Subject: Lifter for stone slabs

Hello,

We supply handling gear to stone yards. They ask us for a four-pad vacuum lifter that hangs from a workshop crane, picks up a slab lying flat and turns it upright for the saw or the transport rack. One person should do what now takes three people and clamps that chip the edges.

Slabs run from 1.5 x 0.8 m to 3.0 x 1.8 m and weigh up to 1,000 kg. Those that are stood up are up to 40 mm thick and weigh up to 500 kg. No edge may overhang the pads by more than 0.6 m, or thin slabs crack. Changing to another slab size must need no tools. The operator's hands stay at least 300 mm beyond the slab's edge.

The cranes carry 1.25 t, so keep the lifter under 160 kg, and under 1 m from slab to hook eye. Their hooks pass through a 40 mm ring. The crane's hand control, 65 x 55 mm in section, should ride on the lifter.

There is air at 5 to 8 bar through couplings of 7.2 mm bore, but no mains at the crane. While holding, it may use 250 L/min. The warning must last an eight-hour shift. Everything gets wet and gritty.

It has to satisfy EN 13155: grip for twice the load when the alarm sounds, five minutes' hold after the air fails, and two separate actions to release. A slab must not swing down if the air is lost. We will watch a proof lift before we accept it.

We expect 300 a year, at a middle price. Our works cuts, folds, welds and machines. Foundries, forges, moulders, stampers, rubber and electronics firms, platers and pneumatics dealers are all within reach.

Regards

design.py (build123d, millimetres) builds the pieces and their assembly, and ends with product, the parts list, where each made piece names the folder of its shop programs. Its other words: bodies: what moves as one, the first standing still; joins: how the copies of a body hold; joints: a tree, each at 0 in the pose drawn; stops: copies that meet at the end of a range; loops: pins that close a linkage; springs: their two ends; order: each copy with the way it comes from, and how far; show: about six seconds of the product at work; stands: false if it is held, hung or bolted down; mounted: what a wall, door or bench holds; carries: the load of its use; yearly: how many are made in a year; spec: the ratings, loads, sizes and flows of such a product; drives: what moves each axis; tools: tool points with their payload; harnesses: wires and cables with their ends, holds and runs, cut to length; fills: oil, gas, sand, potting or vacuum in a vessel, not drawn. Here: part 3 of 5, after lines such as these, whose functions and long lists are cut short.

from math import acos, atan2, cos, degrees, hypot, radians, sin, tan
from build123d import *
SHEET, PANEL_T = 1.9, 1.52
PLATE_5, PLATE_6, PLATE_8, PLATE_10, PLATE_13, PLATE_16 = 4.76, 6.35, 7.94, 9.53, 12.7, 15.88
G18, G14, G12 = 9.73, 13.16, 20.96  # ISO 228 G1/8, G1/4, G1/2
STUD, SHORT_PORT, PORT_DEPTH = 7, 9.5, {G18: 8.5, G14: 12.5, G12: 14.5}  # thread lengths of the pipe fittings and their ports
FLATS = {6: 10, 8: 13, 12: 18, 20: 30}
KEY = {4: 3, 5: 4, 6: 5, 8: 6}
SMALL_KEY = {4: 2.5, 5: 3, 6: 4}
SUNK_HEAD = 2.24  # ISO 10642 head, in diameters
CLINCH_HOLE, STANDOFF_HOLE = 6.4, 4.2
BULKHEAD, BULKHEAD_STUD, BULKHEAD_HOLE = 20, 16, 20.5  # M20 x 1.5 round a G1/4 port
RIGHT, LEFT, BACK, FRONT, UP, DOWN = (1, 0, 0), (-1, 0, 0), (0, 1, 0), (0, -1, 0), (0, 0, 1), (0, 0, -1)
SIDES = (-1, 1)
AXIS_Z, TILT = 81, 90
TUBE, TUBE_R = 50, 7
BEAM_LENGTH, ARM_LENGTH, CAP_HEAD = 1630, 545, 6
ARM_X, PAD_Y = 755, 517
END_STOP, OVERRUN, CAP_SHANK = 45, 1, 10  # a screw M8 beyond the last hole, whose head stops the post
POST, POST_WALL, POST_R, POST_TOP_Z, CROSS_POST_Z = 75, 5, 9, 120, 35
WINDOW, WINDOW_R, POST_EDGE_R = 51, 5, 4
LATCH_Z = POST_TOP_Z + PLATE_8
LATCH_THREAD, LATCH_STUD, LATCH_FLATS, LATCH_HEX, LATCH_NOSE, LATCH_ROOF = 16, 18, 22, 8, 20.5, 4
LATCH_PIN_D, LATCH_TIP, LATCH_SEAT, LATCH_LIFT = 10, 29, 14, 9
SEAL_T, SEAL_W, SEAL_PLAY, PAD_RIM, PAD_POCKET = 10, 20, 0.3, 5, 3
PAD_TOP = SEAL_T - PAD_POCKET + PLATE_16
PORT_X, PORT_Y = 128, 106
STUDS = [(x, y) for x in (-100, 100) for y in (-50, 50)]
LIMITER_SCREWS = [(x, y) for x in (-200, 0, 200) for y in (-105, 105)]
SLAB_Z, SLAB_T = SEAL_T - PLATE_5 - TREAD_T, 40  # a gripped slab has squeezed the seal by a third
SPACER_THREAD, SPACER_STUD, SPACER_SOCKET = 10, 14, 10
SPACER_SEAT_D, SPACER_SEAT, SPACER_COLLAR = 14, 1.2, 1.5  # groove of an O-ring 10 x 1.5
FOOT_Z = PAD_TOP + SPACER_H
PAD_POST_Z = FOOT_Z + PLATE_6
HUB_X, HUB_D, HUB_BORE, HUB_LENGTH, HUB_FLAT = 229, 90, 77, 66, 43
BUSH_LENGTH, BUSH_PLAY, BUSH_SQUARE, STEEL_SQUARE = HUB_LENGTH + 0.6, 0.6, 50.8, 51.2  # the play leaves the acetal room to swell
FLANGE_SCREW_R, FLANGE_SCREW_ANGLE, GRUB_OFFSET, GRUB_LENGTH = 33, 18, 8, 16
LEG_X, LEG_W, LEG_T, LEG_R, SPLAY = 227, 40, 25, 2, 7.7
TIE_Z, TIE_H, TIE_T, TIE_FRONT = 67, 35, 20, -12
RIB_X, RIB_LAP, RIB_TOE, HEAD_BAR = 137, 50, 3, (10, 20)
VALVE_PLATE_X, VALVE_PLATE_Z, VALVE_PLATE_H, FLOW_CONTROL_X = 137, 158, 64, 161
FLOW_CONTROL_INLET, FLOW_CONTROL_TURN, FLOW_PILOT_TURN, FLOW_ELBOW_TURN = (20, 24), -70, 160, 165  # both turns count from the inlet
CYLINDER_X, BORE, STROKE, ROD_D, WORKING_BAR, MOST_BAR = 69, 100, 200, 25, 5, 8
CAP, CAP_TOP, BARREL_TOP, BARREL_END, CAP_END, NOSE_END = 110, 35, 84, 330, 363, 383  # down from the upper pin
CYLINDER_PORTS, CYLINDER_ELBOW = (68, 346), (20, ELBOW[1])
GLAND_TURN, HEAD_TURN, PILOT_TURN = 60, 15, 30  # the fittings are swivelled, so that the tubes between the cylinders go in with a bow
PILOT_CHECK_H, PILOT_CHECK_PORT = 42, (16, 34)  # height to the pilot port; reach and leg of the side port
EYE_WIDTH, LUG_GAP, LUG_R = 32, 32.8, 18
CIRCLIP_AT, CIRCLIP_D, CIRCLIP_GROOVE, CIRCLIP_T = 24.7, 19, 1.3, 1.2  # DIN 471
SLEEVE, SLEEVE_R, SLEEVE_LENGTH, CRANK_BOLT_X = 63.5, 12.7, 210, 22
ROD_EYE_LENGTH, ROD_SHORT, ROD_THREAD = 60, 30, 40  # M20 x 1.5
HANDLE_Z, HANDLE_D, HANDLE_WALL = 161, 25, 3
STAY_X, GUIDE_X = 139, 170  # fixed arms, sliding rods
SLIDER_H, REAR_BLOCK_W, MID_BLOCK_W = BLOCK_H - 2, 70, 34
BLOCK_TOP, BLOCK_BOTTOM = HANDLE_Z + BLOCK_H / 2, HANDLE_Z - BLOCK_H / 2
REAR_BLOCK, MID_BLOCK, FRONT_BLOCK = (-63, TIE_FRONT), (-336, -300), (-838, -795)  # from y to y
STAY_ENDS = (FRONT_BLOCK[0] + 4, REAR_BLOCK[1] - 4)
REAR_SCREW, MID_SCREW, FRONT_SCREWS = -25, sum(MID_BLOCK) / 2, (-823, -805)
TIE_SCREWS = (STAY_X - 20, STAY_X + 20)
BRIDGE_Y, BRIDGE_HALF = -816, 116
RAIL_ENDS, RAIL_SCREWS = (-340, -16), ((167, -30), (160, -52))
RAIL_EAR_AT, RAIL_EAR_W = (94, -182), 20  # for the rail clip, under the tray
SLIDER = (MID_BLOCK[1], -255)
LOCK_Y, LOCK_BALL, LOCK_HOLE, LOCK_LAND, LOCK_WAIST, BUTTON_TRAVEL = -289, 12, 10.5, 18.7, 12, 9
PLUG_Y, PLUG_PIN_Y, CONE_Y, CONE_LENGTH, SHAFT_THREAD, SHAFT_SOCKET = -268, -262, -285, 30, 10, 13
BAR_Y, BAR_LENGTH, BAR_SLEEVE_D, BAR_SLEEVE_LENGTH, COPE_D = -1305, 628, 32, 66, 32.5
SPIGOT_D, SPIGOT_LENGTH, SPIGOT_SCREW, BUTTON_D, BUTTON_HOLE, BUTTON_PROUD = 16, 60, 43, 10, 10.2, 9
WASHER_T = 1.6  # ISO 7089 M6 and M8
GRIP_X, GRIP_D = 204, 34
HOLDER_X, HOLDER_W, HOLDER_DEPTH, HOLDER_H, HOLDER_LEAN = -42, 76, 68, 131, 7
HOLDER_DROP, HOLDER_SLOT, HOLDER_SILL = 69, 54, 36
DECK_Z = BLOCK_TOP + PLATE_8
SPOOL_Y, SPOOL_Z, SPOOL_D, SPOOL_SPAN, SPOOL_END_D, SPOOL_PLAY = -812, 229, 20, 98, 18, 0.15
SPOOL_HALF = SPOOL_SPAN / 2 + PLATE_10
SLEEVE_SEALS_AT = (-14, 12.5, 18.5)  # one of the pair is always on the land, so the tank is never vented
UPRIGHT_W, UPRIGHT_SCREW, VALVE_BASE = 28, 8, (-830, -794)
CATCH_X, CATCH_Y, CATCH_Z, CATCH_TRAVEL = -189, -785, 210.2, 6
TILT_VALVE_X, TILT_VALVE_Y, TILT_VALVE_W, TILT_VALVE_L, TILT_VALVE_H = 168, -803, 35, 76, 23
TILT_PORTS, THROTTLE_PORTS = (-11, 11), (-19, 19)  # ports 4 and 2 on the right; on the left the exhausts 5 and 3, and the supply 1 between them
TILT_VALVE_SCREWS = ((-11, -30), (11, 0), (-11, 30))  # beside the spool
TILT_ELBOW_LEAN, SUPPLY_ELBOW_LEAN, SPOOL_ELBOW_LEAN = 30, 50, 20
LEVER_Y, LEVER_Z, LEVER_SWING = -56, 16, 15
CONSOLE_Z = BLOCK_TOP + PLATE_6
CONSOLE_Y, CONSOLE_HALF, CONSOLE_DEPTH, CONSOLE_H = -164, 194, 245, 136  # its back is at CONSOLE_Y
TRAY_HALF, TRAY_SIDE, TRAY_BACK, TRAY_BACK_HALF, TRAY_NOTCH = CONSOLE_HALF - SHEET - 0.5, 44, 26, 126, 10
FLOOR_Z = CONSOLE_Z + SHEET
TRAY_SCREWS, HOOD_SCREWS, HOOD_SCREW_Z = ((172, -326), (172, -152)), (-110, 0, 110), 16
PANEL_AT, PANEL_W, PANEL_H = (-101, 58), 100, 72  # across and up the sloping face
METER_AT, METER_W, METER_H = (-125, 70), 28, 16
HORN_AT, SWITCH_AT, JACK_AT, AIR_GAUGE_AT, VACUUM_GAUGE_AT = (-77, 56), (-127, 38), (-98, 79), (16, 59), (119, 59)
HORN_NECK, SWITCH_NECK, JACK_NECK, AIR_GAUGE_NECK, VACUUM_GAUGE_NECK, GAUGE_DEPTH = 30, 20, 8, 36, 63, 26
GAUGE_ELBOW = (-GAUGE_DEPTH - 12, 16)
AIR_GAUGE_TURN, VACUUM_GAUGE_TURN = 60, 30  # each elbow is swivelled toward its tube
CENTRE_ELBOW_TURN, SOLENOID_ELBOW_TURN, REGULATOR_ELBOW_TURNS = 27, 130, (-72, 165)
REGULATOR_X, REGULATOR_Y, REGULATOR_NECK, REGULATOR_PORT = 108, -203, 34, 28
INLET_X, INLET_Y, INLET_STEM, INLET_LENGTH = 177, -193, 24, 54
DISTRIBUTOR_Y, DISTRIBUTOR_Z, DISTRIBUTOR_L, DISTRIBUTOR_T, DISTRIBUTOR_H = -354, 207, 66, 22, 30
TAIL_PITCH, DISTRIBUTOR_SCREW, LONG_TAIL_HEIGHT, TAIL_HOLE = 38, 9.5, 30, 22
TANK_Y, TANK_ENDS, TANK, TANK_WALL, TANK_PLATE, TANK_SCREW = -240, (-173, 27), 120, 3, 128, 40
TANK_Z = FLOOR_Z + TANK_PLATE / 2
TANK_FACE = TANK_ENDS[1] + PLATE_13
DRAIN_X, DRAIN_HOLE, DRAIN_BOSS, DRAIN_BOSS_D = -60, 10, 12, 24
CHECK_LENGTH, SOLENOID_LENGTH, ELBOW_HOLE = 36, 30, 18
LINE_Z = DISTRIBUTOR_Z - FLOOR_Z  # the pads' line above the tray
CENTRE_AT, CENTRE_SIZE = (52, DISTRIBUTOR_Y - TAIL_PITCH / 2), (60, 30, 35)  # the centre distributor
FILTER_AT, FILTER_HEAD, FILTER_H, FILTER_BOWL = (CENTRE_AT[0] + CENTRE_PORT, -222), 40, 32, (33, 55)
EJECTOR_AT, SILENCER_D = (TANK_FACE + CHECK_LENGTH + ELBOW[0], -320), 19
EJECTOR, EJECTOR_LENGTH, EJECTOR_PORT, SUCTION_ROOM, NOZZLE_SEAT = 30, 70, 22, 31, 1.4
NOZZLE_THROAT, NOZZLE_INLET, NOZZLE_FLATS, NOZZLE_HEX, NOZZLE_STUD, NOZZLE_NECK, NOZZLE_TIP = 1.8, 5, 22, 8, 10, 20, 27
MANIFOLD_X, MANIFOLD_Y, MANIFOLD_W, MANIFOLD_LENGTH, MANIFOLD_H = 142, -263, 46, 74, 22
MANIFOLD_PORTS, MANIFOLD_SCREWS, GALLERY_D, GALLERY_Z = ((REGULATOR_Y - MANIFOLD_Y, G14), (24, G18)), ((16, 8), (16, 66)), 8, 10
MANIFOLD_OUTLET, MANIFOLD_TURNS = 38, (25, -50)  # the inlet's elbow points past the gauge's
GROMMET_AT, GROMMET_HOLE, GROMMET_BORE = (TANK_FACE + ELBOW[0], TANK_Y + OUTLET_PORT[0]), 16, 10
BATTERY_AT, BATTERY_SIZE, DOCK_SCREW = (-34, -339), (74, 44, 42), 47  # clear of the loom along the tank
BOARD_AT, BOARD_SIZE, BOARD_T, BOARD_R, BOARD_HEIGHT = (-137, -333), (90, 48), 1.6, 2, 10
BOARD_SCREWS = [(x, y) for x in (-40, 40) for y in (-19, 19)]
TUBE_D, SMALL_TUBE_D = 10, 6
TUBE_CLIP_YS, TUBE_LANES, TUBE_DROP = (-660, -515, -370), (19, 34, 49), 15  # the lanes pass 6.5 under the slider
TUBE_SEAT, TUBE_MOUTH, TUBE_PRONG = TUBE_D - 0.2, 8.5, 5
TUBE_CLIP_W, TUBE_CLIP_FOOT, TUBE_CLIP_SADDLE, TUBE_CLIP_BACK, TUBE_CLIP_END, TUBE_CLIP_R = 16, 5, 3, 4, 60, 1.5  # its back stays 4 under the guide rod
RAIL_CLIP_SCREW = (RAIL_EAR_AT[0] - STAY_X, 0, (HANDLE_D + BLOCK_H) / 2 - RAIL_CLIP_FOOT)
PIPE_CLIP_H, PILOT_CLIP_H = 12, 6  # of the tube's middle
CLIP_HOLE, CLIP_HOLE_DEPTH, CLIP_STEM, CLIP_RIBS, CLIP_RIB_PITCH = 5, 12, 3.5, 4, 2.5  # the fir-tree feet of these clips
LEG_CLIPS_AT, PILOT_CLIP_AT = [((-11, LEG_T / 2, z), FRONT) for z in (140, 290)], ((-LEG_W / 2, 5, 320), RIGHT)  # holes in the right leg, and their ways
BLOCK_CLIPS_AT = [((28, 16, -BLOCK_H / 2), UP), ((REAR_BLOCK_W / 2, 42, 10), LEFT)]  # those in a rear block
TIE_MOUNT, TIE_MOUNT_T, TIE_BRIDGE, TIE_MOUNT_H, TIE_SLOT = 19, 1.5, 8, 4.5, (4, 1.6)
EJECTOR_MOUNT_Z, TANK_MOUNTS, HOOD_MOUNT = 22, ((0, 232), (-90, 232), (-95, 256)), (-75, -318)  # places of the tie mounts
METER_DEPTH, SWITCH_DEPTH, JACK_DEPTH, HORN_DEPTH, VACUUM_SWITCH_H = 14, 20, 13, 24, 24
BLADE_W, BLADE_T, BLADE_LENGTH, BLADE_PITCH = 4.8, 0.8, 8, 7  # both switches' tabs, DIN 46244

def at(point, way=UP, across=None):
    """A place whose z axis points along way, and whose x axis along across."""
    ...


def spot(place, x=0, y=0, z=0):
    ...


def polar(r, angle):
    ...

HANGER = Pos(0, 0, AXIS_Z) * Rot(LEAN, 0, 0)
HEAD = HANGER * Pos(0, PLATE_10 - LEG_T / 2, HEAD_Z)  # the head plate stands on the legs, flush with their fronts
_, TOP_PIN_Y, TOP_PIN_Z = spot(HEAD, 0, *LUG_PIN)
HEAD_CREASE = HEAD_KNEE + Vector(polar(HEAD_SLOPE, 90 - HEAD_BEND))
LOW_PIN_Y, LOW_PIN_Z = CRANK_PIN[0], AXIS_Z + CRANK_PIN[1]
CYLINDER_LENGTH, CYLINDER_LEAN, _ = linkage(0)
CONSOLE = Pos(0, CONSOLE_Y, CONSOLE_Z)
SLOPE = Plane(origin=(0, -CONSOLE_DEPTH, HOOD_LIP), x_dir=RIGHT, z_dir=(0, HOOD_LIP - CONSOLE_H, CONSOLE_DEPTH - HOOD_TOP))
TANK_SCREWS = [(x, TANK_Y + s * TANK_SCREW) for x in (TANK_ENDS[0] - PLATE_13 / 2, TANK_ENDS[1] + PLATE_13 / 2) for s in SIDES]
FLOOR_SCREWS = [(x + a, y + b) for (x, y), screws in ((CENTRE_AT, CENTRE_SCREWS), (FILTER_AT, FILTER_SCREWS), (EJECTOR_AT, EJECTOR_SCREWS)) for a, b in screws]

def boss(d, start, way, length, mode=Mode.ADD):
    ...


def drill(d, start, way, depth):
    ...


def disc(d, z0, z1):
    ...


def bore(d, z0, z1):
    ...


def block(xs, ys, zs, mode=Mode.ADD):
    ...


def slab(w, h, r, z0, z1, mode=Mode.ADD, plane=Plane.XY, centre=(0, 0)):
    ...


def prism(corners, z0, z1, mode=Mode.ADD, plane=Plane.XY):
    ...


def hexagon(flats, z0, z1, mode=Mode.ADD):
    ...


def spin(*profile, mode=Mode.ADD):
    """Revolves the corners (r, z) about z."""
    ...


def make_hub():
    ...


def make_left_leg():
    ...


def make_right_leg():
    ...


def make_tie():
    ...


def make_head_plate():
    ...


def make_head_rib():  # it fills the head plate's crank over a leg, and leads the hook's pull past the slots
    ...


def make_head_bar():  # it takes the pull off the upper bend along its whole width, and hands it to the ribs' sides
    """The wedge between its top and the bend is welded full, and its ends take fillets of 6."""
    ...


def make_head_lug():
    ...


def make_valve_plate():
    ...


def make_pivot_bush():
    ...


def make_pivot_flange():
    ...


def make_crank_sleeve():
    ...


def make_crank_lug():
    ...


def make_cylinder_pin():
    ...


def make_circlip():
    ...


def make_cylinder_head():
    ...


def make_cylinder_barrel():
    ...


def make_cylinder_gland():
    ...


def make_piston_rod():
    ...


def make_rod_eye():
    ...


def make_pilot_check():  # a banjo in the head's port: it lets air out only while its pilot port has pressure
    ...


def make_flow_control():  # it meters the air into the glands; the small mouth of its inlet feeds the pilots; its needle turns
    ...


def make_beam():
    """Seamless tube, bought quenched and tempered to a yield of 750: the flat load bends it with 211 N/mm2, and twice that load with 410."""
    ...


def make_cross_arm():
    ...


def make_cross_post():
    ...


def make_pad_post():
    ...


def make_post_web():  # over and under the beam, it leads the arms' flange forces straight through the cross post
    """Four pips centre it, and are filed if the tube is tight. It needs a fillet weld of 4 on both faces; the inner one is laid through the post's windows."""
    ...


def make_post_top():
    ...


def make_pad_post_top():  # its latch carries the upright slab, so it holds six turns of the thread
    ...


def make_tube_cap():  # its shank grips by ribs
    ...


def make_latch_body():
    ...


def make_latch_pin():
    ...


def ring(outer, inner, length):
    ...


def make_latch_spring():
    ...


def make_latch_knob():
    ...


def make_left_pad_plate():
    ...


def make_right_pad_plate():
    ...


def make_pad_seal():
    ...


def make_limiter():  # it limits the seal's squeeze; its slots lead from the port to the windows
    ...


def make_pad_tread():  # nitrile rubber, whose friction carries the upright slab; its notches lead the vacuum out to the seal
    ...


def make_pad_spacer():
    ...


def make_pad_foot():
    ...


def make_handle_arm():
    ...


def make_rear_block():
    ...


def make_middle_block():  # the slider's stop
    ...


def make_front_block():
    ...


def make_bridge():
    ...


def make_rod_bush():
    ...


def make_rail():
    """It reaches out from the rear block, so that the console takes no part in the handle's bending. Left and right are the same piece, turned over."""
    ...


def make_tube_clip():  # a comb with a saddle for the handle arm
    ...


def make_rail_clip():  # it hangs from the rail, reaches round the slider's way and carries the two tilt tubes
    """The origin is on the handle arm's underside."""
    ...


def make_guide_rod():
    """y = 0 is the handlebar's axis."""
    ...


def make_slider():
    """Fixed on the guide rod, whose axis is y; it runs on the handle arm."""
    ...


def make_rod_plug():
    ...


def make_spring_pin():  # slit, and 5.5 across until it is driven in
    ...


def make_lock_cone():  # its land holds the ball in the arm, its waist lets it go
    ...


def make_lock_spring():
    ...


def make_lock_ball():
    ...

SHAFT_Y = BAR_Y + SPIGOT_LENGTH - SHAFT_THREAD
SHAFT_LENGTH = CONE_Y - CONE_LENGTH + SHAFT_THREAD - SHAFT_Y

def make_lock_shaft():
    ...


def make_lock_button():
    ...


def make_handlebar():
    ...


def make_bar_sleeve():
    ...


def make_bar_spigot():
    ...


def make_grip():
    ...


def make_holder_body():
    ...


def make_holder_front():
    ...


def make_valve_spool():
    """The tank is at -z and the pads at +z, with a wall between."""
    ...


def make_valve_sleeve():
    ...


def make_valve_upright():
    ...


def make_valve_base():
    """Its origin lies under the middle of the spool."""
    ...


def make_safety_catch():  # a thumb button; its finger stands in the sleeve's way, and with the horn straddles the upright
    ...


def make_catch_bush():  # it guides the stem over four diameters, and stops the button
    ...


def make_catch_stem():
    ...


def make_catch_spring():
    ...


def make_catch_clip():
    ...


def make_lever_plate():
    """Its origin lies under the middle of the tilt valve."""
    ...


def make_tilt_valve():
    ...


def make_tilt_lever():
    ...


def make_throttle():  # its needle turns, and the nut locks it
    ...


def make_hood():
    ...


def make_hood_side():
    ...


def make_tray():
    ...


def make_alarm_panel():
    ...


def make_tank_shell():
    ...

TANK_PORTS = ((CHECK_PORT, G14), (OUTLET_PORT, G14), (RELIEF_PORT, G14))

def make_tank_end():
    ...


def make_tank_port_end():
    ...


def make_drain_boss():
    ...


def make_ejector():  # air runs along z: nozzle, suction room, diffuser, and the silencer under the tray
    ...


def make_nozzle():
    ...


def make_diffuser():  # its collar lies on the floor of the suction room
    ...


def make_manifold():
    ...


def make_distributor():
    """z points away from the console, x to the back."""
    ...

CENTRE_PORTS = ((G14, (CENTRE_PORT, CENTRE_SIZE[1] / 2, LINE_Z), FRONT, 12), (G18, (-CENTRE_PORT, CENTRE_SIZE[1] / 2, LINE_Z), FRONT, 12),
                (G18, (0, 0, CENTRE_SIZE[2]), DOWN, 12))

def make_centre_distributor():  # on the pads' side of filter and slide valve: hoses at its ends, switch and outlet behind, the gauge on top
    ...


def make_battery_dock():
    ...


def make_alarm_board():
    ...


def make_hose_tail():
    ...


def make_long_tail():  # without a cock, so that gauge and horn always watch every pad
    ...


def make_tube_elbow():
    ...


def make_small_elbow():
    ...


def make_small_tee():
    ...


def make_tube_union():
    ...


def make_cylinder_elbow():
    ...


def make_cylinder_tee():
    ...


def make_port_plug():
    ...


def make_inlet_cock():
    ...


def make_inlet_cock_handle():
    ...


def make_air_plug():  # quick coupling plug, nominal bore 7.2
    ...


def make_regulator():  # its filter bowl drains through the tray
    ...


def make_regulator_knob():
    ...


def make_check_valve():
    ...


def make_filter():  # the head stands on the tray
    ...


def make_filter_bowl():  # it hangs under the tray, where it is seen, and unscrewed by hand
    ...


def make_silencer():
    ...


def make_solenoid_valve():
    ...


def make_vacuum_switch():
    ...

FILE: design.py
def make_relief_valve():  # spares the tank the line's pressure if the silencer clogs and the check valve leaks
    with BuildPart() as p:
        spin((0, -STUD), (G14 / 2, -STUD), (G14 / 2, 0), (8, 0), (8, 28), (5, 31), (5, 36), (0, 36))
        hexagon(17, 0, 8)
        bore(7, -STUD, 9)
        drill(4, (-8, 0, 14), RIGHT, 16)
    return p.part


def make_drain_plug():  # only a spanner opens it, so that no hand can vent the pads here
    with BuildPart() as p:
        disc(G14, -STUD, 0)
        hexagon(17, 0, 8)
    return p.part


def gauge(neck, turn=0):
    """A panel gauge with a push-in elbow for tube 6 at its back."""
    r, (depth, leg) = neck / 2, GAUGE_ELBOW
    with BuildPart() as p:
        spin((0, depth - 6), (6, depth - 6), (6, -GAUGE_DEPTH), (r, -GAUGE_DEPTH), (r, 0), (r + 2.5, 0), (r + 2.5, 2), (r + 1, 3.5), (r - 1, 3.5), (r - 2, 1), (0, 1))
        with Locations(Rot(0, 0, turn)):
            boss(11, (0, 0, depth), RIGHT, leg)
            drill(4, (0, 0, depth), RIGHT, leg)
        with BuildSketch(Plane.XY.offset(1)), PolarLocations(0.74 * r, 11, -45, 297):
            Rectangle(0.18 * r, 0.8)
        extrude(amount=-0.4, mode=Mode.SUBTRACT)
        prism([polar(0.62 * r, 150), polar(3, 300), polar(3, 0)], 1, 2)
        disc(5, 1, 2.5)
    return p.part


def make_air_gauge():
    return gauge(AIR_GAUGE_NECK, AIR_GAUGE_TURN)


def make_vacuum_gauge():
    return gauge(VACUUM_GAUGE_NECK, VACUUM_GAUGE_TURN)


def make_horn():
    with BuildPart() as p:
        spin((0, -HORN_DEPTH), (HORN_NECK / 2, -HORN_DEPTH), (HORN_NECK / 2, 0), (19, 0), (19, 3), (16, 6), (0, 6))
        bore(6, 2, 6)
    return p.part


def make_mode_switch():  # its rocker moves
    with BuildPart() as p:
        spin((0, -SWITCH_DEPTH), (SWITCH_NECK / 2, -SWITCH_DEPTH), (SWITCH_NECK / 2, 0), (12.5, 0), (12, 2.5), (0, 2.5))
        prism([(-7, 2.5), (7, 2.5), (7, 6), (0, 4), (-7, 4)], -5, 5, plane=Plane.YZ)
        with Locations((0, 0, -SWITCH_DEPTH - BLADE_LENGTH / 2)), GridLocations(0, BLADE_PITCH, 1, 3):  # alarm, common, saving
            Box(BLADE_T, BLADE_W, BLADE_LENGTH)
    return p.part


def make_charge_socket():
    with BuildPart() as p:
        spin((0, -JACK_DEPTH), (3.25, -JACK_DEPTH), (3.25, -8), (JACK_NECK / 2, -8), (JACK_NECK / 2, 0), (5, 0), (5, 2), (2.85, 2), (2.85, -7), (1, -7), (1, 1), (0, 1))
    return p.part


def make_voltmeter():
    behind = -PANEL_T - SHEET
    with BuildPart() as p:
        slab(METER_W + 4, METER_H + 3, 1, 0, 2)
        slab(METER_W - 2, METER_H - 3, 0.5, 1.5, 2, Mode.SUBTRACT)
        slab(METER_W - 6, METER_H, 0.5, -METER_DEPTH, 0)
        for s in SIDES:  # sprung catches
            x = s * METER_W / 2
            prism([(x - s, 0), (x, 0), (x, behind), (x + s * 0.6, behind), (x, -12), (x - s, -12)], -3, 3, plane=Plane.XZ)
    return p.part


def make_battery():
    with BuildPart() as p:
        Box(*BATTERY_SIZE, align=(Align.CENTER, Align.CENTER, Align.MIN))
        fillet(p.edges(), 4)
    return p.part


def make_grommet():
    inner, r, t = GROMMET_BORE / 2, GROMMET_HOLE / 2, SHEET
    with BuildPart() as p:
        spin((inner, -2), (r + 1.5, -2), (r + 1.5, 0), (r, 0), (r, t), (r + 1.5, t), (r + 1.5, t + 2), (inner, t + 2))
    return p.part


def push_in_clip(d, height):
    """A tube of size d snaps in along y; the ribs of the fir-tree foot grip in a blind hole."""
    top, length, rib = height + d / 2, 1.2 * d, CLIP_HOLE / 2 + 0.1  # the ribs are drawn folded in
    mouth = d * TUBE_MOUTH / TUBE_D
    with BuildPart() as p:
        slab(1.5 * d, length, 1, 0, top)
        drill(d, (0, -length, height), BACK, 2 * length)
        block((-mouth / 2, mouth / 2), (-length, length), (height, top), Mode.SUBTRACT)
        disc(CLIP_STEM, -CLIP_RIBS * CLIP_RIB_PITCH, 0)
        for z in (-k * CLIP_RIB_PITCH for k in range(1, CLIP_RIBS + 1)):
            spin((0, z), (CLIP_STEM / 2, z), (rib, z + 1), (rib, z + 2), (0, z + 2))
    return p.part


def make_pipe_clip():
    return push_in_clip(TUBE_D, PIPE_CLIP_H)


def make_pilot_clip():
    return push_in_clip(SMALL_TUBE_D, PILOT_CLIP_H)


def make_tie_mount():  # the wires lie along x, and the tie passes under the bridge
    width, height = TIE_SLOT
    with BuildPart() as p:
        slab(TIE_MOUNT, TIE_MOUNT, 2, 0, TIE_MOUNT_T)
        slab(TIE_BRIDGE, TIE_BRIDGE - 2, 1, TIE_MOUNT_T, TIE_MOUNT_H)
        block((-width / 2, width / 2), (-TIE_BRIDGE, TIE_BRIDGE), (TIE_MOUNT_T, TIE_MOUNT_T + height), Mode.SUBTRACT)
    return p.part


# ---------------------------------------------------------------- standard parts
def cap_screw(m, length):  # ISO 4762
    with BuildPart() as p:
        disc(m, -length, 0)
        disc(1.5 * m + 1, 0, m)
        hexagon(KEY[m], 0.45 * m, m, Mode.SUBTRACT)
    return p.part


def button_screw(m, length):  # ISO 7380
    r, h = {5: 4.75, 6: 5.25}[m], 0.55 * m
    with BuildPart() as p:
        with BuildSketch(Plane.XZ):
            with BuildLine():
                Polyline((0.4 * r, h), (0, h), (0, -length), (m / 2, -length), (m / 2, 0), (r, 0), (r, 0.15 * h))
                RadiusArc((r, 0.15 * h), (0.4 * r, h), -r)
            make_face()
        revolve(axis=Axis.Z)
        hexagon(SMALL_KEY[m], 0.4 * h, h, Mode.SUBTRACT)
    return p.part


def sunk_screw(m, length):  # ISO 10642
    with BuildPart() as p:
        spin((0, 0), (SUNK_HEAD * m / 2, 0), (m / 2, (1 - SUNK_HEAD) * m / 2), (m / 2, -length), (0, -length))
        hexagon(SMALL_KEY[m], -0.44 * m, 0, Mode.SUBTRACT)
    return p.part

def hex_bolt(m, length):  # ISO 4017
    with BuildPart() as p:
        disc(m, -length, 0)
        hexagon(FLATS[m], 0, {6: 4, 8: 5.3, 12: 7.5}[m])
    return p.part


def make_board_screw():  # ISO 7045
    with BuildPart() as p:
        disc(5.6, 0, 2.4)
        fillet(p.edges().group_by(Axis.Z)[-1], 1)
        disc(3, -6, 0)
        block((-1.5, 1.5), (-0.35, 0.35), (1, 2.4), Mode.SUBTRACT)
        block((-0.35, 0.35), (-1.5, 1.5), (1, 2.4), Mode.SUBTRACT)
    return p.part


def make_set_screw():  # ISO 4026
    with BuildPart() as p:
        disc(5, -GRUB_LENGTH, 0)
        hexagon(2.5, -6, 0, Mode.SUBTRACT)
    return p.part


def nut(m, height, collar=0):  # ISO 4032, ISO 4035; with a collar ISO 7040
    with BuildPart() as p:
        hexagon(FLATS[m], 0, height)
        if collar:
            disc(0.87 * FLATS[m], height, height + collar)
        bore(m, 0, height + collar)
    return p.part


def make_clinch_nut():
    with BuildPart() as p:
        spin((2.5, -0.9), (CLINCH_HOLE / 2, -0.9), (CLINCH_HOLE / 2, 0), (4.35, 0), (4.35, 2), (2.5, 2))
    return p.part


def ring_nut(neck):
    return ring(neck + 5, neck, 4)


def o_ring(inner, cord):
    with BuildPart() as p:
        Torus((inner + cord) / 2, cord / 2)
    return p.part


# ---------------------------------------------------------------- places of the modules
FLIP = Rot(180, 0, 0)
CORNERS = [(x, y) for x in SIDES for y in SIDES]  # front left, back left, front right, back right
PADS = [Pos(x * ARM_X, y * PAD_Y, 0) * Rot(0, 0, 90 + 90 * y) for x, y in CORNERS]
PAD_PORTS = [Pos(x * (ARM_X - PORT_X), y * (PAD_Y + PORT_Y), PAD_TOP) for x, y in CORNERS]
ARMS = [at((x * ARM_X, y * POST / 2, AXIS_Z), (0, y, 0), (-y, 0, 0)) for x, y in CORNERS]
LATCHES = [Pos(x * ARM_X, y * PAD_Y, LATCH_Z) for x, y in CORNERS + [(s, 0) for s in SIDES]]
LEGS = [HANGER * Pos(s * LEG_X, 0, HUB_FLAT) * Rot(0, -s * SPLAY, 0) for s in SIDES]
HEAD_RIBS = [HEAD * at((s * RIB_X, 0, 0), RIGHT) for s in SIDES]
FLANGES = [at((s * HUB_X + e * BUSH_LENGTH / 2, 0, AXIS_Z), (e, 0, 0)) for s in SIDES for e in SIDES]
LUG_XS = [s * CYLINDER_X + e * (LUG_GAP + PLATE_8) / 2 for s in SIDES for e in SIDES]
CYLINDERS = [Pos(s * CYLINDER_X, TOP_PIN_Y, TOP_PIN_Z) * Rot(-CYLINDER_LEAN, 0, 0) for s in SIDES]
PILOT_CHECKS = [c * at((0, CAP / 2, -CYLINDER_PORTS[0]), BACK, DOWN) for c in CYLINDERS]
PILOT_ELBOW, PILOT_TEE = (check * Pos(0, 0, PILOT_CHECK_H) * Rot(0, 0, s * PILOT_TURN - 90) for s, check in zip(SIDES, PILOT_CHECKS))
CYLINDER_ELBOWS, CYLINDER_TEES = ([check * at((PILOT_CHECK_PORT[1], 0, PILOT_CHECK_PORT[0]), RIGHT, FRONT) * Rot(0, 0, -s * HEAD_TURN),
                                   c * at((0, CAP / 2, -CYLINDER_PORTS[1]), BACK) * Rot(0, 0, -s * GLAND_TURN)] for s, c, check in zip(SIDES, CYLINDERS, PILOT_CHECKS))
END_STOPS = [a * at((TUBE / 2, 0, PAD_Y - POST / 2 + END_STOP), RIGHT) for a in ARMS] + [at((s * (ARM_X + END_STOP), TUBE / 2, AXIS_Z), BACK) for s in SIDES]
PINS = [at((s * CYLINDER_X, y, z), RIGHT) for y, z in ((TOP_PIN_Y, TOP_PIN_Z), (LOW_PIN_Y, LOW_PIN_Z)) for s in SIDES]
VALVE_PLATE = HANGER * at((VALVE_PLATE_X, 2 - LEG_T / 2, VALVE_PLATE_Z), FRONT)
FLOW_CONTROL = VALVE_PLATE * Pos(FLOW_CONTROL_X - VALVE_PLATE_X, VALVE_PLATE_H / 2, 0) * Rot(0, 0, FLOW_CONTROL_TURN)
FLOW_ELBOW = FLOW_CONTROL * Rot(0, 0, FLOW_ELBOW_TURN) * Pos(0, 0, -BULKHEAD_STUD) * FLIP
HOLDER = Pos(HOLDER_X, BAR_Y, HANDLE_Z) * Rot(-HOLDER_LEAN, 0, 0) * Pos(0, -HANDLE_D / 2, -HOLDER_DROP)
STOP_SCREWS = [Pos(s * STAY_X, MID_SCREW, HANDLE_Z - SLIDER_H / 2) * FLIP for s in SIDES]
TUBE_CLIPS = [Pos(s * STAY_X, y, HANDLE_Z - HANDLE_D / 2) for s in SIDES for y in TUBE_CLIP_YS]
RAIL_CLIP = Pos(STAY_X, RAIL_EAR_AT[1], HANDLE_Z - HANDLE_D / 2)
PIPE_CLIPS = [Pos(STAY_X, REAR_BLOCK[0], HANDLE_Z) * at(*clip) * FLIP for clip in BLOCK_CLIPS_AT] + [LEGS[1] * at(*clip) * FLIP for clip in LEG_CLIPS_AT]
PILOT_CLIP = LEGS[1] * at(*PILOT_CLIP_AT) * FLIP
BALL_X = GUIDE_X - (LOCK_LAND + LOCK_BALL) / 2
SPOOL = at((-STAY_X, SPOOL_Y, SPOOL_Z), RIGHT)
SPOOL_ELBOWS = [at((s * SPOOL_HALF - STAY_X, SPOOL_Y, SPOOL_Z), (s, 0, 0), (0, *polar(1, SPOOL_ELBOW_LEAN - 90))) for s in SIDES]
TILT_VALVE = Pos(TILT_VALVE_X, TILT_VALVE_Y, DECK_Z)
TILT_ELBOWS = [TILT_VALVE * at((TILT_VALVE_W / 2, y, TILT_VALVE_H / 2), RIGHT, (0, *polar(1, TILT_ELBOW_LEAN - 90))) for y in TILT_PORTS]
SUPPLY_CHECK = TILT_VALVE * at((-TILT_VALVE_W / 2, 0, TILT_VALVE_H / 2), LEFT, DOWN)
SUPPLY_ELBOW = SUPPLY_CHECK * Pos(0, 0, CHECK_LENGTH) * Rot(0, 0, -SUPPLY_ELBOW_LEAN)
FACE = CONSOLE * Location(SLOPE)
ROOF_Z = CONSOLE_Z + CONSOLE_H - SHEET
REGULATOR, INLET = Pos(REGULATOR_X, REGULATOR_Y, ROOF_Z), Pos(INLET_X, INLET_Y, ROOF_Z)
REGULATOR_ELBOWS = [REGULATOR * at((s * 20, 0, -REGULATOR_PORT), (s, 0, 0), (0, *polar(1, turn))) for s, turn in zip(SIDES, REGULATOR_ELBOW_TURNS)]
CHECK, TANK_ELBOW, RELIEF_VALVE = (at((TANK_FACE, TANK_Y + y, TANK_Z + z), RIGHT, way) for ((y, z), _), way in zip(TANK_PORTS, (FRONT, DOWN, FRONT)))
CHECK_ELBOW = CHECK * Pos(0, 0, CHECK_LENGTH)
FILTER, CENTRE = Pos(*FILTER_AT, FLOOR_Z), Pos(*CENTRE_AT, FLOOR_Z)
FILTER_UNION, FILTER_ELBOW = (FILTER * at((0, s * FILTER_HEAD / 2, LINE_Z), (0, s, 0), DOWN) for s in SIDES)
CENTRE_UNION, VACUUM_SWITCH = (CENTRE * at(start, BACK) for _, start, *_ in CENTRE_PORTS[:2])
CENTRE_ELBOW = CENTRE * Pos(0, 0, CENTRE_SIZE[2]) * Rot(0, 0, CENTRE_ELBOW_TURN)
CENTRE_TAILS = [CENTRE * at((s * CENTRE_SIZE[0] / 2, 0, LINE_Z), (s, 0, 0)) for s in SIDES]
VENTURI = at((*EJECTOR_AT, FLOOR_Z + EJECTOR_LENGTH), DOWN, FRONT)
SUCTION_UNION = VENTURI * at((-EJECTOR / 2, 0, EJECTOR_PORT), LEFT)
SOLENOID = at(spot(VENTURI, z=-NOZZLE_HEX), UP, FRONT)
SOLENOID_ELBOW = SOLENOID * Pos(0, 0, SOLENOID_LENGTH) * Rot(0, 0, SOLENOID_ELBOW_TURN)
MANIFOLD = Pos(MANIFOLD_X, MANIFOLD_Y, FLOOR_Z)
MANIFOLD_IN, MANIFOLD_GAUGE = (MANIFOLD * at((0, y, MANIFOLD_H), UP, FRONT) * Rot(0, 0, turn) for (y, _), turn in zip(MANIFOLD_PORTS, MANIFOLD_TURNS))
MANIFOLD_EJECTOR, MANIFOLD_OUT = MANIFOLD * at((0, 0, GALLERY_Z), FRONT, UP), MANIFOLD * at((-MANIFOLD_W / 2, MANIFOLD_OUTLET, GALLERY_Z), LEFT, DOWN)
DISTRIBUTORS = [at((s * CONSOLE_HALF, DISTRIBUTOR_Y, DISTRIBUTOR_Z), (s, 0, 0)) for s in SIDES]
DISTRIBUTOR_TAILS = [d * Pos(-TAIL_PITCH / 2, 0, 0) * FLIP for d in DISTRIBUTORS]
LONG_TAILS = [at((x * (CONSOLE_HALF + DISTRIBUTOR_T), DISTRIBUTOR_Y + y * TAIL_PITCH / 2, DISTRIBUTOR_Z), (x, 0, 0), (0, x, 0)) for x, y in CORNERS]
GROMMET, BATTERY, BOARD = Pos(*GROMMET_AT, CONSOLE_Z), Pos(*BATTERY_AT, FLOOR_Z), Pos(*BOARD_AT, CONSOLE_Z + BOARD_HEIGHT)
TIE_MOUNTS = [at((EJECTOR_AT[0], EJECTOR_AT[1] + EJECTOR / 2, FLOOR_Z + EJECTOR_MOUNT_Z), BACK),
              *(at((x, TANK_Y - TANK / 2, z), FRONT) for x, z in TANK_MOUNTS), at((*HOOD_MOUNT, ROOF_Z), DOWN)]


def turned_over(x, y, z=HANDLE_Z):
    """Left and right places of a piece of the handle."""
    return [Pos(s * x, y, z) * Rot(0, 90 - 90 * s, 0) for s in SIDES]


def on_arms(y):
    return [Pos(s * STAY_X, y, HANDLE_Z) for s in SIDES]


def in_rods(y):
    return [at((s * GUIDE_X, y, HANDLE_Z), BACK) for s in SIDES]


def copies(piece, places):
    return [place * piece for place in places]


if __name__ == "__main__":
    assembly = Compound(children=[
        *copies(make_hub(), [HANGER * at((s * HUB_X, 0, 0), RIGHT) for s in SIDES]),  # Hub
        LEGS[0] * make_left_leg(),  # Left leg-1
        LEGS[1] * make_right_leg(),  # Right leg-1
        at((0, TIE_FRONT, AXIS_Z + TIE_Z), FRONT) * make_tie(),  # Tie-1
        HEAD * make_head_plate(),  # Head plate-1
        *copies(make_head_rib(), HEAD_RIBS),  # Head rib
        HEAD * Pos(0, HEAD_CREASE.X + HEAD_BAR[0] / 2, HEAD_CREASE.Y - HEAD_BAR[1] / 2) * make_head_bar(),  # Head bar-1
        *copies(make_head_lug(), [HEAD * at((x, 0, 0), RIGHT) for x in LUG_XS]),  # Head lug
        VALVE_PLATE * make_valve_plate(),  # Valve plate-1
        FLOW_CONTROL * make_flow_control(),  # Flow control-1
        FLOW_CONTROL * Pos(0, 0, -PLATE_5) * FLIP * nut(BULKHEAD, 10),  # Bulkhead nut-1
        *copies(make_pivot_bush(), [at((s * HUB_X, 0, AXIS_Z), RIGHT) for s in SIDES]),  # Pivot bush
        *copies(make_pivot_flange(), FLANGES),  # Pivot flange
        *copies(sunk_screw(4, 16), [f * Pos(*polar(FLANGE_SCREW_R, 90 * k + FLANGE_SCREW_ANGLE), PLATE_8) for f in FLANGES for k in range(4)]),  # Flange screw
        *copies(make_set_screw(), [f * at((TUBE / 2 + GRUB_LENGTH, -GRUB_OFFSET, PLATE_8 / 2), RIGHT) for f in FLANGES]),  # Set screw
        at((0, 0, AXIS_Z), RIGHT) * make_beam(),  # Beam-1
        at((0, 0, AXIS_Z), RIGHT) * make_crank_sleeve(),  # Crank sleeve-1
        *copies(make_crank_lug(), [at((x, 0, AXIS_Z), RIGHT) for x in LUG_XS]),  # Crank lug
        *copies(hex_bolt(12, 80), [at((s * CRANK_BOLT_X, SLEEVE / 2, AXIS_Z), BACK) for s in SIDES]),  # Crank bolt
        *copies(nut(12, 10.8, 3.6), [at((s * CRANK_BOLT_X, -SLEEVE / 2, AXIS_Z), FRONT) for s in SIDES]),  # Crank nut
        *copies(make_cylinder_head(), CYLINDERS),  # Cylinder head
        *copies(make_cylinder_barrel(), CYLINDERS),  # Cylinder barrel
        *copies(make_cylinder_gland(), CYLINDERS),  # Cylinder gland
        *copies(make_piston_rod(), CYLINDERS),  # Piston rod
        *copies(nut(20, 10), [c * Pos(0, 0, ROD_EYE_LENGTH - CYLINDER_LENGTH) for c in CYLINDERS]),  # Rod nut
        *copies(make_rod_eye(), [c * Pos(0, 0, -CYLINDER_LENGTH) for c in CYLINDERS]),  # Rod eye
        *copies(make_pilot_check(), PILOT_CHECKS),  # Pilot check
        PILOT_TEE * make_small_tee(),  # Small tee-1
        *copies(make_cylinder_elbow(), CYLINDER_ELBOWS),  # Cylinder elbow
        *copies(make_cylinder_tee(), CYLINDER_TEES),  # Cylinder tee
        *copies(make_cylinder_pin(), PINS),  # Cylinder pin
        *copies(make_circlip(), [pin * Pos(0, 0, s * (CIRCLIP_AT + CIRCLIP_GROOVE / 2) - CIRCLIP_T / 2) for pin in PINS for s in SIDES]),  # Circlip
        *copies(make_cross_post(), [Pos(s * ARM_X, 0, AXIS_Z) for s in SIDES]),  # Cross post
        *copies(make_post_web(), [at((x * ARM_X, 0, AXIS_Z + z * WINDOW / 2), (0, 0, z)) for x, z in CORNERS]),  # Post web
        *copies(make_cross_arm(), ARMS),  # Cross arm
        *copies(make_tube_cap(), [a * Pos(0, 0, ARM_LENGTH) for a in ARMS]),  # Tube cap
        *copies(make_tube_cap(), [at((s * BEAM_LENGTH / 2, 0, AXIS_Z), (s, 0, 0)) for s in SIDES]),  # Tube cap
        *copies(cap_screw(8, 10), END_STOPS),  # End stop
        *copies(make_pad_post_top(), [place * Pos(0, 0, -PLATE_13) for place in LATCHES[:4]]),  # Pad post top
        *copies(make_post_top(), [place * Pos(0, 0, -PLATE_8) for place in LATCHES[4:]]),  # Post top
        *copies(make_latch_body(), LATCHES),  # Latch body
        *copies(make_latch_pin(), LATCHES),  # Latch pin
        *copies(make_latch_spring(), [place * Pos(0, 0, -LATCH_SEAT) for place in LATCHES]),  # Latch spring
        *copies(make_latch_knob(), [place * Pos(0, 0, LATCH_HEX) for place in LATCHES]),  # Latch knob
        *copies(make_left_pad_plate(), [PADS[k] * Pos(0, 0, SEAL_T) for k in (0, 3)]),  # Left pad plate
        *copies(make_right_pad_plate(), [PADS[k] * Pos(0, 0, SEAL_T) for k in (1, 2)]),  # Right pad plate
        *copies(make_pad_seal(), PADS),  # Pad seal
        *copies(make_limiter(), [pad * Pos(0, 0, SEAL_T) for pad in PADS]),  # Limiter
        *copies(make_pad_tread(), [pad * Pos(0, 0, SLAB_Z) for pad in PADS]),  # Pad tread
        *copies(sunk_screw(5, 12), [pad * Pos(x, y, SEAL_T - PLATE_5) * FLIP for pad in PADS for x, y in LIMITER_SCREWS]),  # Limiter screw
        *copies(o_ring(SPACER_THREAD, 1.5), [pad * Pos(x, y, PAD_TOP - SPACER_SEAT / 2) for pad in PADS for x, y in STUDS]),  # Pad screw seal
        *copies(make_pad_spacer(), [pad * Pos(x, y, PAD_TOP) for pad in PADS for x, y in STUDS]),  # Pad spacer
        *copies(make_pad_foot(), [pad * Pos(0, 0, FOOT_Z) for pad in PADS]),  # Pad foot
        *copies(make_pad_post(), [pad * Pos(0, 0, AXIS_Z) for pad in PADS]),  # Pad post
        *copies(ring(16, 8.4, WASHER_T), [pad * Pos(x, y, PAD_POST_Z) for pad in PADS for x, y in STUDS]),  # Pad washer
        *copies(hex_bolt(8, 16), [pad * Pos(x, y, PAD_POST_Z + WASHER_T) for pad in PADS for x, y in STUDS]),  # Pad screw
        *copies(make_hose_tail(), PAD_PORTS + DISTRIBUTOR_TAILS + CENTRE_TAILS),  # Hose tail
        *copies(make_rear_block(), on_arms(REAR_BLOCK[0])),  # Rear block
        *copies(cap_screw(8, 35), [at((s * x, TIE_FRONT + TIE_T, HANDLE_Z), BACK) for s in SIDES for x in TIE_SCREWS]),  # Tie screw
        *copies(make_handle_arm(), on_arms(STAY_ENDS[0])),  # Handle arm
        *copies(make_middle_block(), on_arms(MID_BLOCK[0])),  # Middle block
        *copies(cap_screw(5, 10), STOP_SCREWS),  # Stop screw
        *copies(make_front_block(), turned_over(STAY_X, FRONT_BLOCK[0])),  # Front block
        at((0, BRIDGE_Y, HANDLE_Z), RIGHT) * make_bridge(),  # Bridge-1
        *copies(make_rod_bush(), in_rods(FRONT_BLOCK[0])),  # Rod bush
        *copies(make_rail(), turned_over(STAY_X, 0, BLOCK_TOP + PLATE_6 / 2)),  # Rail
        *copies(hex_bolt(6, 16), [Pos(s * x, y, CONSOLE_Z) for s in SIDES for x, y in RAIL_SCREWS]),  # Rail bolt
        *copies(hex_bolt(6, 50), [Pos(s * STAY_X, REAR_SCREW, CONSOLE_Z) for s in SIDES]),  # Arm bolt
        *copies(nut(6, 5.2, 1.8), [at((s * STAY_X, REAR_SCREW, BLOCK_BOTTOM), DOWN) for s in SIDES]),  # Block nut
        *copies(make_tube_clip(), TUBE_CLIPS),  # Tube clip
        RAIL_CLIP * make_rail_clip(),  # Rail clip-1
        *copies(make_pipe_clip(), PIPE_CLIPS),  # Pipe clip
        PILOT_CLIP * make_pilot_clip(),  # Pilot clip-1
        *copies(button_screw(5, 12), [clip * Pos(0, 0, -TUBE_CLIP_FOOT) * FLIP for clip in TUBE_CLIPS]),  # Clip screw
        RAIL_CLIP * at(RAIL_CLIP_SCREW, DOWN) * button_screw(5, 12),  # Clip screw-7
        *copies(cap_screw(6, 40), [at((s * STAY_X, y, BLOCK_BOTTOM), DOWN) for s in SIDES for y in FRONT_SCREWS]),  # Block screw
        *copies(make_guide_rod(), turned_over(GUIDE_X, BAR_Y)),  # Guide rod
        *copies(make_slider(), turned_over(GUIDE_X, SLIDER[0])),  # Slider
        *copies(make_rod_plug(), in_rods(PLUG_Y)),  # Rod plug
        *copies(make_spring_pin(), [Pos(s * GUIDE_X, PLUG_PIN_Y, HANDLE_Z - SLIDER_H / 2) for s in SIDES]),  # Slider pin
        *copies(make_lock_spring(), in_rods(CONE_Y)),  # Lock spring
        *copies(make_lock_cone(), in_rods(CONE_Y)),  # Lock cone
        *copies(make_lock_shaft(), in_rods(SHAFT_Y)),  # Lock shaft
        *copies(nut(6, 3.2), [rod * Pos(0, 0, z) for rod in in_rods(SHAFT_Y) for z in (SHAFT_THREAD + WASHER_T, SHAFT_LENGTH - SHAFT_THREAD - 3.2)]),  # Shaft nut
        *copies(ring(12, 6.4, WASHER_T), in_rods(BAR_Y + SPIGOT_LENGTH)),  # Stop washer
        *copies(make_lock_button(), in_rods(BAR_Y)),  # Lock button
        *copies(make_lock_ball(), turned_over(BALL_X, LOCK_Y)),  # Lock ball
        at((0, BAR_Y, HANDLE_Z), RIGHT) * make_handlebar(),  # Handlebar-1
        *copies(make_bar_sleeve(), [at((s * GUIDE_X, BAR_Y, HANDLE_Z), RIGHT) for s in SIDES]),  # Bar sleeve
        *copies(make_bar_spigot(), in_rods(BAR_Y)),  # Bar spigot
        *copies(cap_screw(4, 8), [Pos(s * GUIDE_X, BAR_Y + SPIGOT_SCREW, HANDLE_Z + HANDLE_D / 2) for s in SIDES]),  # Spigot screw
        *copies(make_grip(), [at((s * GRIP_X, BAR_Y, HANDLE_Z), (s, 0, 0)) for s in SIDES]),  # Grip
        HOLDER * make_holder_body(),  # Holder body-1
        HOLDER * make_holder_front(),  # Holder front-1
        SPOOL * make_valve_spool(),  # Valve spool-1
        SPOOL * make_valve_sleeve(),  # Valve sleeve-1
        *copies(o_ring(SPOOL_D - 0.5, 2.65), [SPOOL * Pos(0, 0, z) for z in SLEEVE_SEALS_AT]),  # Sleeve seal
        *copies(make_valve_upright(), [SPOOL * Pos(0, 0, s * (SPOOL_HALF - PLATE_10 / 2)) for s in SIDES]),  # Valve upright
        Pos(-STAY_X, SPOOL_Y, BLOCK_TOP) * make_valve_base(),  # Valve base-1
        *copies(sunk_screw(4, 16), [at((x * (SPOOL_HALF - PLATE_10 / 2) - STAY_X, SPOOL_Y + y * UPRIGHT_SCREW, BLOCK_TOP), DOWN) for x, y in CORNERS]),  # Upright screw
        Pos(CATCH_X, CATCH_Y, CATCH_Z) * make_safety_catch(),  # Safety catch-1
        Pos(CATCH_X, CATCH_Y, DECK_Z) * make_catch_stem(),  # Catch stem-1
        Pos(CATCH_X, CATCH_Y, DECK_Z) * make_catch_bush(),  # Catch bush-1
        Pos(CATCH_X, CATCH_Y, DECK_Z) * make_catch_spring(),  # Catch spring-1
        at((CATCH_X, CATCH_Y, BLOCK_TOP), DOWN, FRONT) * make_catch_clip(),  # Catch clip-1
        TILT_VALVE * Pos(0, 0, -PLATE_8) * make_lever_plate(),  # Lever plate-1
        TILT_VALVE * make_tilt_valve(),  # Tilt valve-1
        TILT_VALVE * Pos(0, LEVER_Y, LEVER_Z) * make_tilt_lever(),  # Tilt lever-1
        *copies(cap_screw(4, 25), [TILT_VALVE * Pos(x, y, TILT_VALVE_H - 5) for x, y in TILT_VALVE_SCREWS]),  # Tilt valve screw
        *copies(make_throttle(), [TILT_VALVE * at((-TILT_VALVE_W / 2, y, TILT_VALVE_H / 2), LEFT) for y in THROTTLE_PORTS]),  # Throttle
        SUPPLY_CHECK * make_check_valve(),  # Supply check-1
        *copies(make_tube_elbow(), [*TILT_ELBOWS, SUPPLY_ELBOW, *REGULATOR_ELBOWS, *SPOOL_ELBOWS, FLOW_ELBOW, MANIFOLD_OUT, TANK_ELBOW, FILTER_ELBOW, MANIFOLD_IN, CHECK_ELBOW]),  # Tube elbow
        *copies(make_tube_union(), [CENTRE_UNION, FILTER_UNION, SUCTION_UNION]),  # Tube union
        CONSOLE * make_tray(),  # Tray-1
        *copies(button_screw(6, 8), [Pos(s * x, y, FLOOR_Z) for s in SIDES for x, y in TRAY_SCREWS]),  # Tray screw
        *copies(make_clinch_nut(), [d * Pos(0, s * DISTRIBUTOR_SCREW, TRAY_HALF - SHEET - CONSOLE_HALF) * FLIP for d in DISTRIBUTORS for s in SIDES]),  # Clinch nut
        *copies(make_clinch_nut(), [CONSOLE * at((x, -SHEET - SHEET, HOOD_SCREW_Z), FRONT) for x in HOOD_SCREWS]),  # Clinch nut

        *copies(make_clinch_nut(), [BATTERY * at((s * DOCK_SCREW, 0, -SHEET), DOWN) for s in SIDES]),  # Clinch nut
        GROMMET * make_grommet(),  # Grommet-1
        at((TANK_ENDS[0], TANK_Y, TANK_Z), RIGHT) * make_tank_shell(),  # Tank shell-1
        at((TANK_ENDS[0] - PLATE_13, TANK_Y, TANK_Z), RIGHT) * make_tank_end(),  # Tank end-1
        at((TANK_ENDS[1], TANK_Y, TANK_Z), RIGHT) * make_tank_port_end(),  # Tank port end-1
        at((DRAIN_X, TANK_Y, TANK_Z - TANK / 2), DOWN) * make_drain_boss(),  # Drain boss-1
        at((DRAIN_X, TANK_Y, TANK_Z - TANK / 2 - DRAIN_BOSS), DOWN) * make_drain_plug(),  # Drain plug-1
        *copies(button_screw(6, 10), [at((x, y, CONSOLE_Z), DOWN) for x, y in TANK_SCREWS]),  # Tank screw
        CHECK * make_check_valve(),  # Check valve-1
        FILTER * make_filter(),  # Filter-1
        FILTER * make_filter_bowl(),  # Filter bowl-1
        VACUUM_SWITCH * make_vacuum_switch(),  # Vacuum switch-1
        RELIEF_VALVE * make_relief_valve(),  # Relief valve-1
        VENTURI * make_ejector(),  # Ejector-1
        VENTURI * make_nozzle(),  # Nozzle-1
        VENTURI * Pos(0, 0, SUCTION_ROOM) * make_diffuser(),  # Diffuser-1
        VENTURI * Pos(0, 0, NOZZLE_SEAT / 2) * o_ring(12.8, 1.8),  # Nozzle seal-1
        VENTURI * Pos(0, 0, EJECTOR_LENGTH) * make_silencer(),  # Silencer-1
        SOLENOID * make_solenoid_valve(),  # Solenoid valve-1
        *copies(make_small_elbow(), [MANIFOLD_GAUGE, SOLENOID_ELBOW, CENTRE_ELBOW, PILOT_ELBOW, MANIFOLD_EJECTOR]),  # Small elbow
        MANIFOLD * make_manifold(),  # Manifold-1
        *copies(button_screw(6, 12), [MANIFOLD * at((x, y, -SHEET), DOWN) for x, y in MANIFOLD_SCREWS]),  # Manifold screw
        CENTRE * make_centre_distributor(),  # Centre distributor-1
        *copies(cap_screw(4, 12), [at((x, y, CONSOLE_Z), DOWN) for x, y in FLOOR_SCREWS]),  # Floor screw
        *copies(make_tie_mount(), TIE_MOUNTS),  # Tie mount
        BATTERY * make_battery(),  # Battery-1
        BATTERY * make_battery_dock(),  # Battery dock-1
        *copies(ring(STANDOFF_HOLE, 3, BOARD_HEIGHT), [BOARD * Pos(x, y, -BOARD_HEIGHT) for x, y in BOARD_SCREWS]),  # Standoff
        BOARD * make_alarm_board(),  # Alarm board-1
        *copies(make_board_screw(), [BOARD * Pos(x, y, BOARD_T) for x, y in BOARD_SCREWS]),  # Board screw
        CONSOLE * make_hood(),  # Hood-1
        *copies(make_hood_side(), [CONSOLE * Pos(s * (CONSOLE_HALF - SHEET / 2), 0, 0) for s in SIDES]),  # Hood side
        *copies(button_screw(5, 8), [CONSOLE * at((x, 0, HOOD_SCREW_Z), BACK) for x in HOOD_SCREWS] + [BATTERY * Pos(s * DOCK_SCREW, 0, SHEET) for s in SIDES]),  # Sheet screw
        FACE * Pos(*PANEL_AT) * make_alarm_panel(),  # Alarm panel-1
        FACE * Pos(*METER_AT, PANEL_T) * make_voltmeter(),  # Voltmeter-1
        FACE * Pos(*HORN_AT, PANEL_T) * make_horn(),  # Horn-1
        FACE * Pos(*HORN_AT, -SHEET) * FLIP * ring_nut(HORN_NECK),  # Horn nut-1
        FACE * Pos(*SWITCH_AT, PANEL_T) * make_mode_switch(),  # Mode switch-1
        FACE * Pos(*SWITCH_AT, -SHEET) * FLIP * ring_nut(SWITCH_NECK),  # Switch nut-1
        FACE * Pos(*JACK_AT, PANEL_T) * make_charge_socket(),  # Charge socket-1
        FACE * Pos(*JACK_AT, -SHEET) * FLIP * nut(JACK_NECK, 4),  # Socket nut-1
        FACE * Pos(*AIR_GAUGE_AT) * make_air_gauge(),  # Air gauge-1
        FACE * Pos(*AIR_GAUGE_AT, -SHEET) * FLIP * ring_nut(AIR_GAUGE_NECK),  # Air gauge nut-1
        FACE * Pos(*VACUUM_GAUGE_AT) * make_vacuum_gauge(),  # Vacuum gauge-1
        FACE * Pos(*VACUUM_GAUGE_AT, -SHEET) * FLIP * ring_nut(VACUUM_GAUGE_NECK),  # Vacuum gauge nut-1
        REGULATOR * make_regulator(),  # Regulator-1
        REGULATOR * make_regulator_knob(),  # Regulator knob-1
        REGULATOR * Pos(0, 0, SHEET) * ring_nut(REGULATOR_NECK),  # Regulator nut-1
        INLET * make_inlet_cock(),  # Inlet cock-1
        INLET * at((0, 0, -INLET_STEM), BACK, UP) * make_inlet_cock_handle(),  # Inlet cock handle-1
        INLET * Pos(0, 0, SHEET) * make_air_plug(),  # Air plug-1
        *copies(make_distributor(), DISTRIBUTORS),  # Distributor
        *copies(make_port_plug(), [d * at((DISTRIBUTOR_L / 2 + 2, 0, DISTRIBUTOR_T / 2), RIGHT) for d in DISTRIBUTORS]),  # Port plug
        *copies(cap_screw(5, 30), [d * Pos(0, s * DISTRIBUTOR_SCREW, DISTRIBUTOR_T) for d in DISTRIBUTORS for s in SIDES]),  # Distributor screw
        *copies(make_long_tail(), LONG_TAILS),  # Long tail
    ])


# ---------------------------------------------------------------- the product
YELLOW, SILVER, BLACK_PAINT = "#f5b010 paint", "#c8c9cd paint", "#262626 paint"
BLACK_ANODISED, GREY_ANODISED = "black anodised", "#9a9b9e anodised"
S355, S235, DC01, ALU = "structural steel S355", "mild steel S235", "steel DC01", "aluminium 6061-T6"
FREE_CUT, STAINLESS, HARD_STAINLESS, ACETAL = "free-cutting steel 11SMnPb30", "stainless steel 303", "stainless steel 420", "acetal (POM)"
CYLINDER = "double-acting air cylinder 100 x 200, SU series, cushioned, 10 bar, rod extended 67, rear eye CA 32 wide for pin 20"
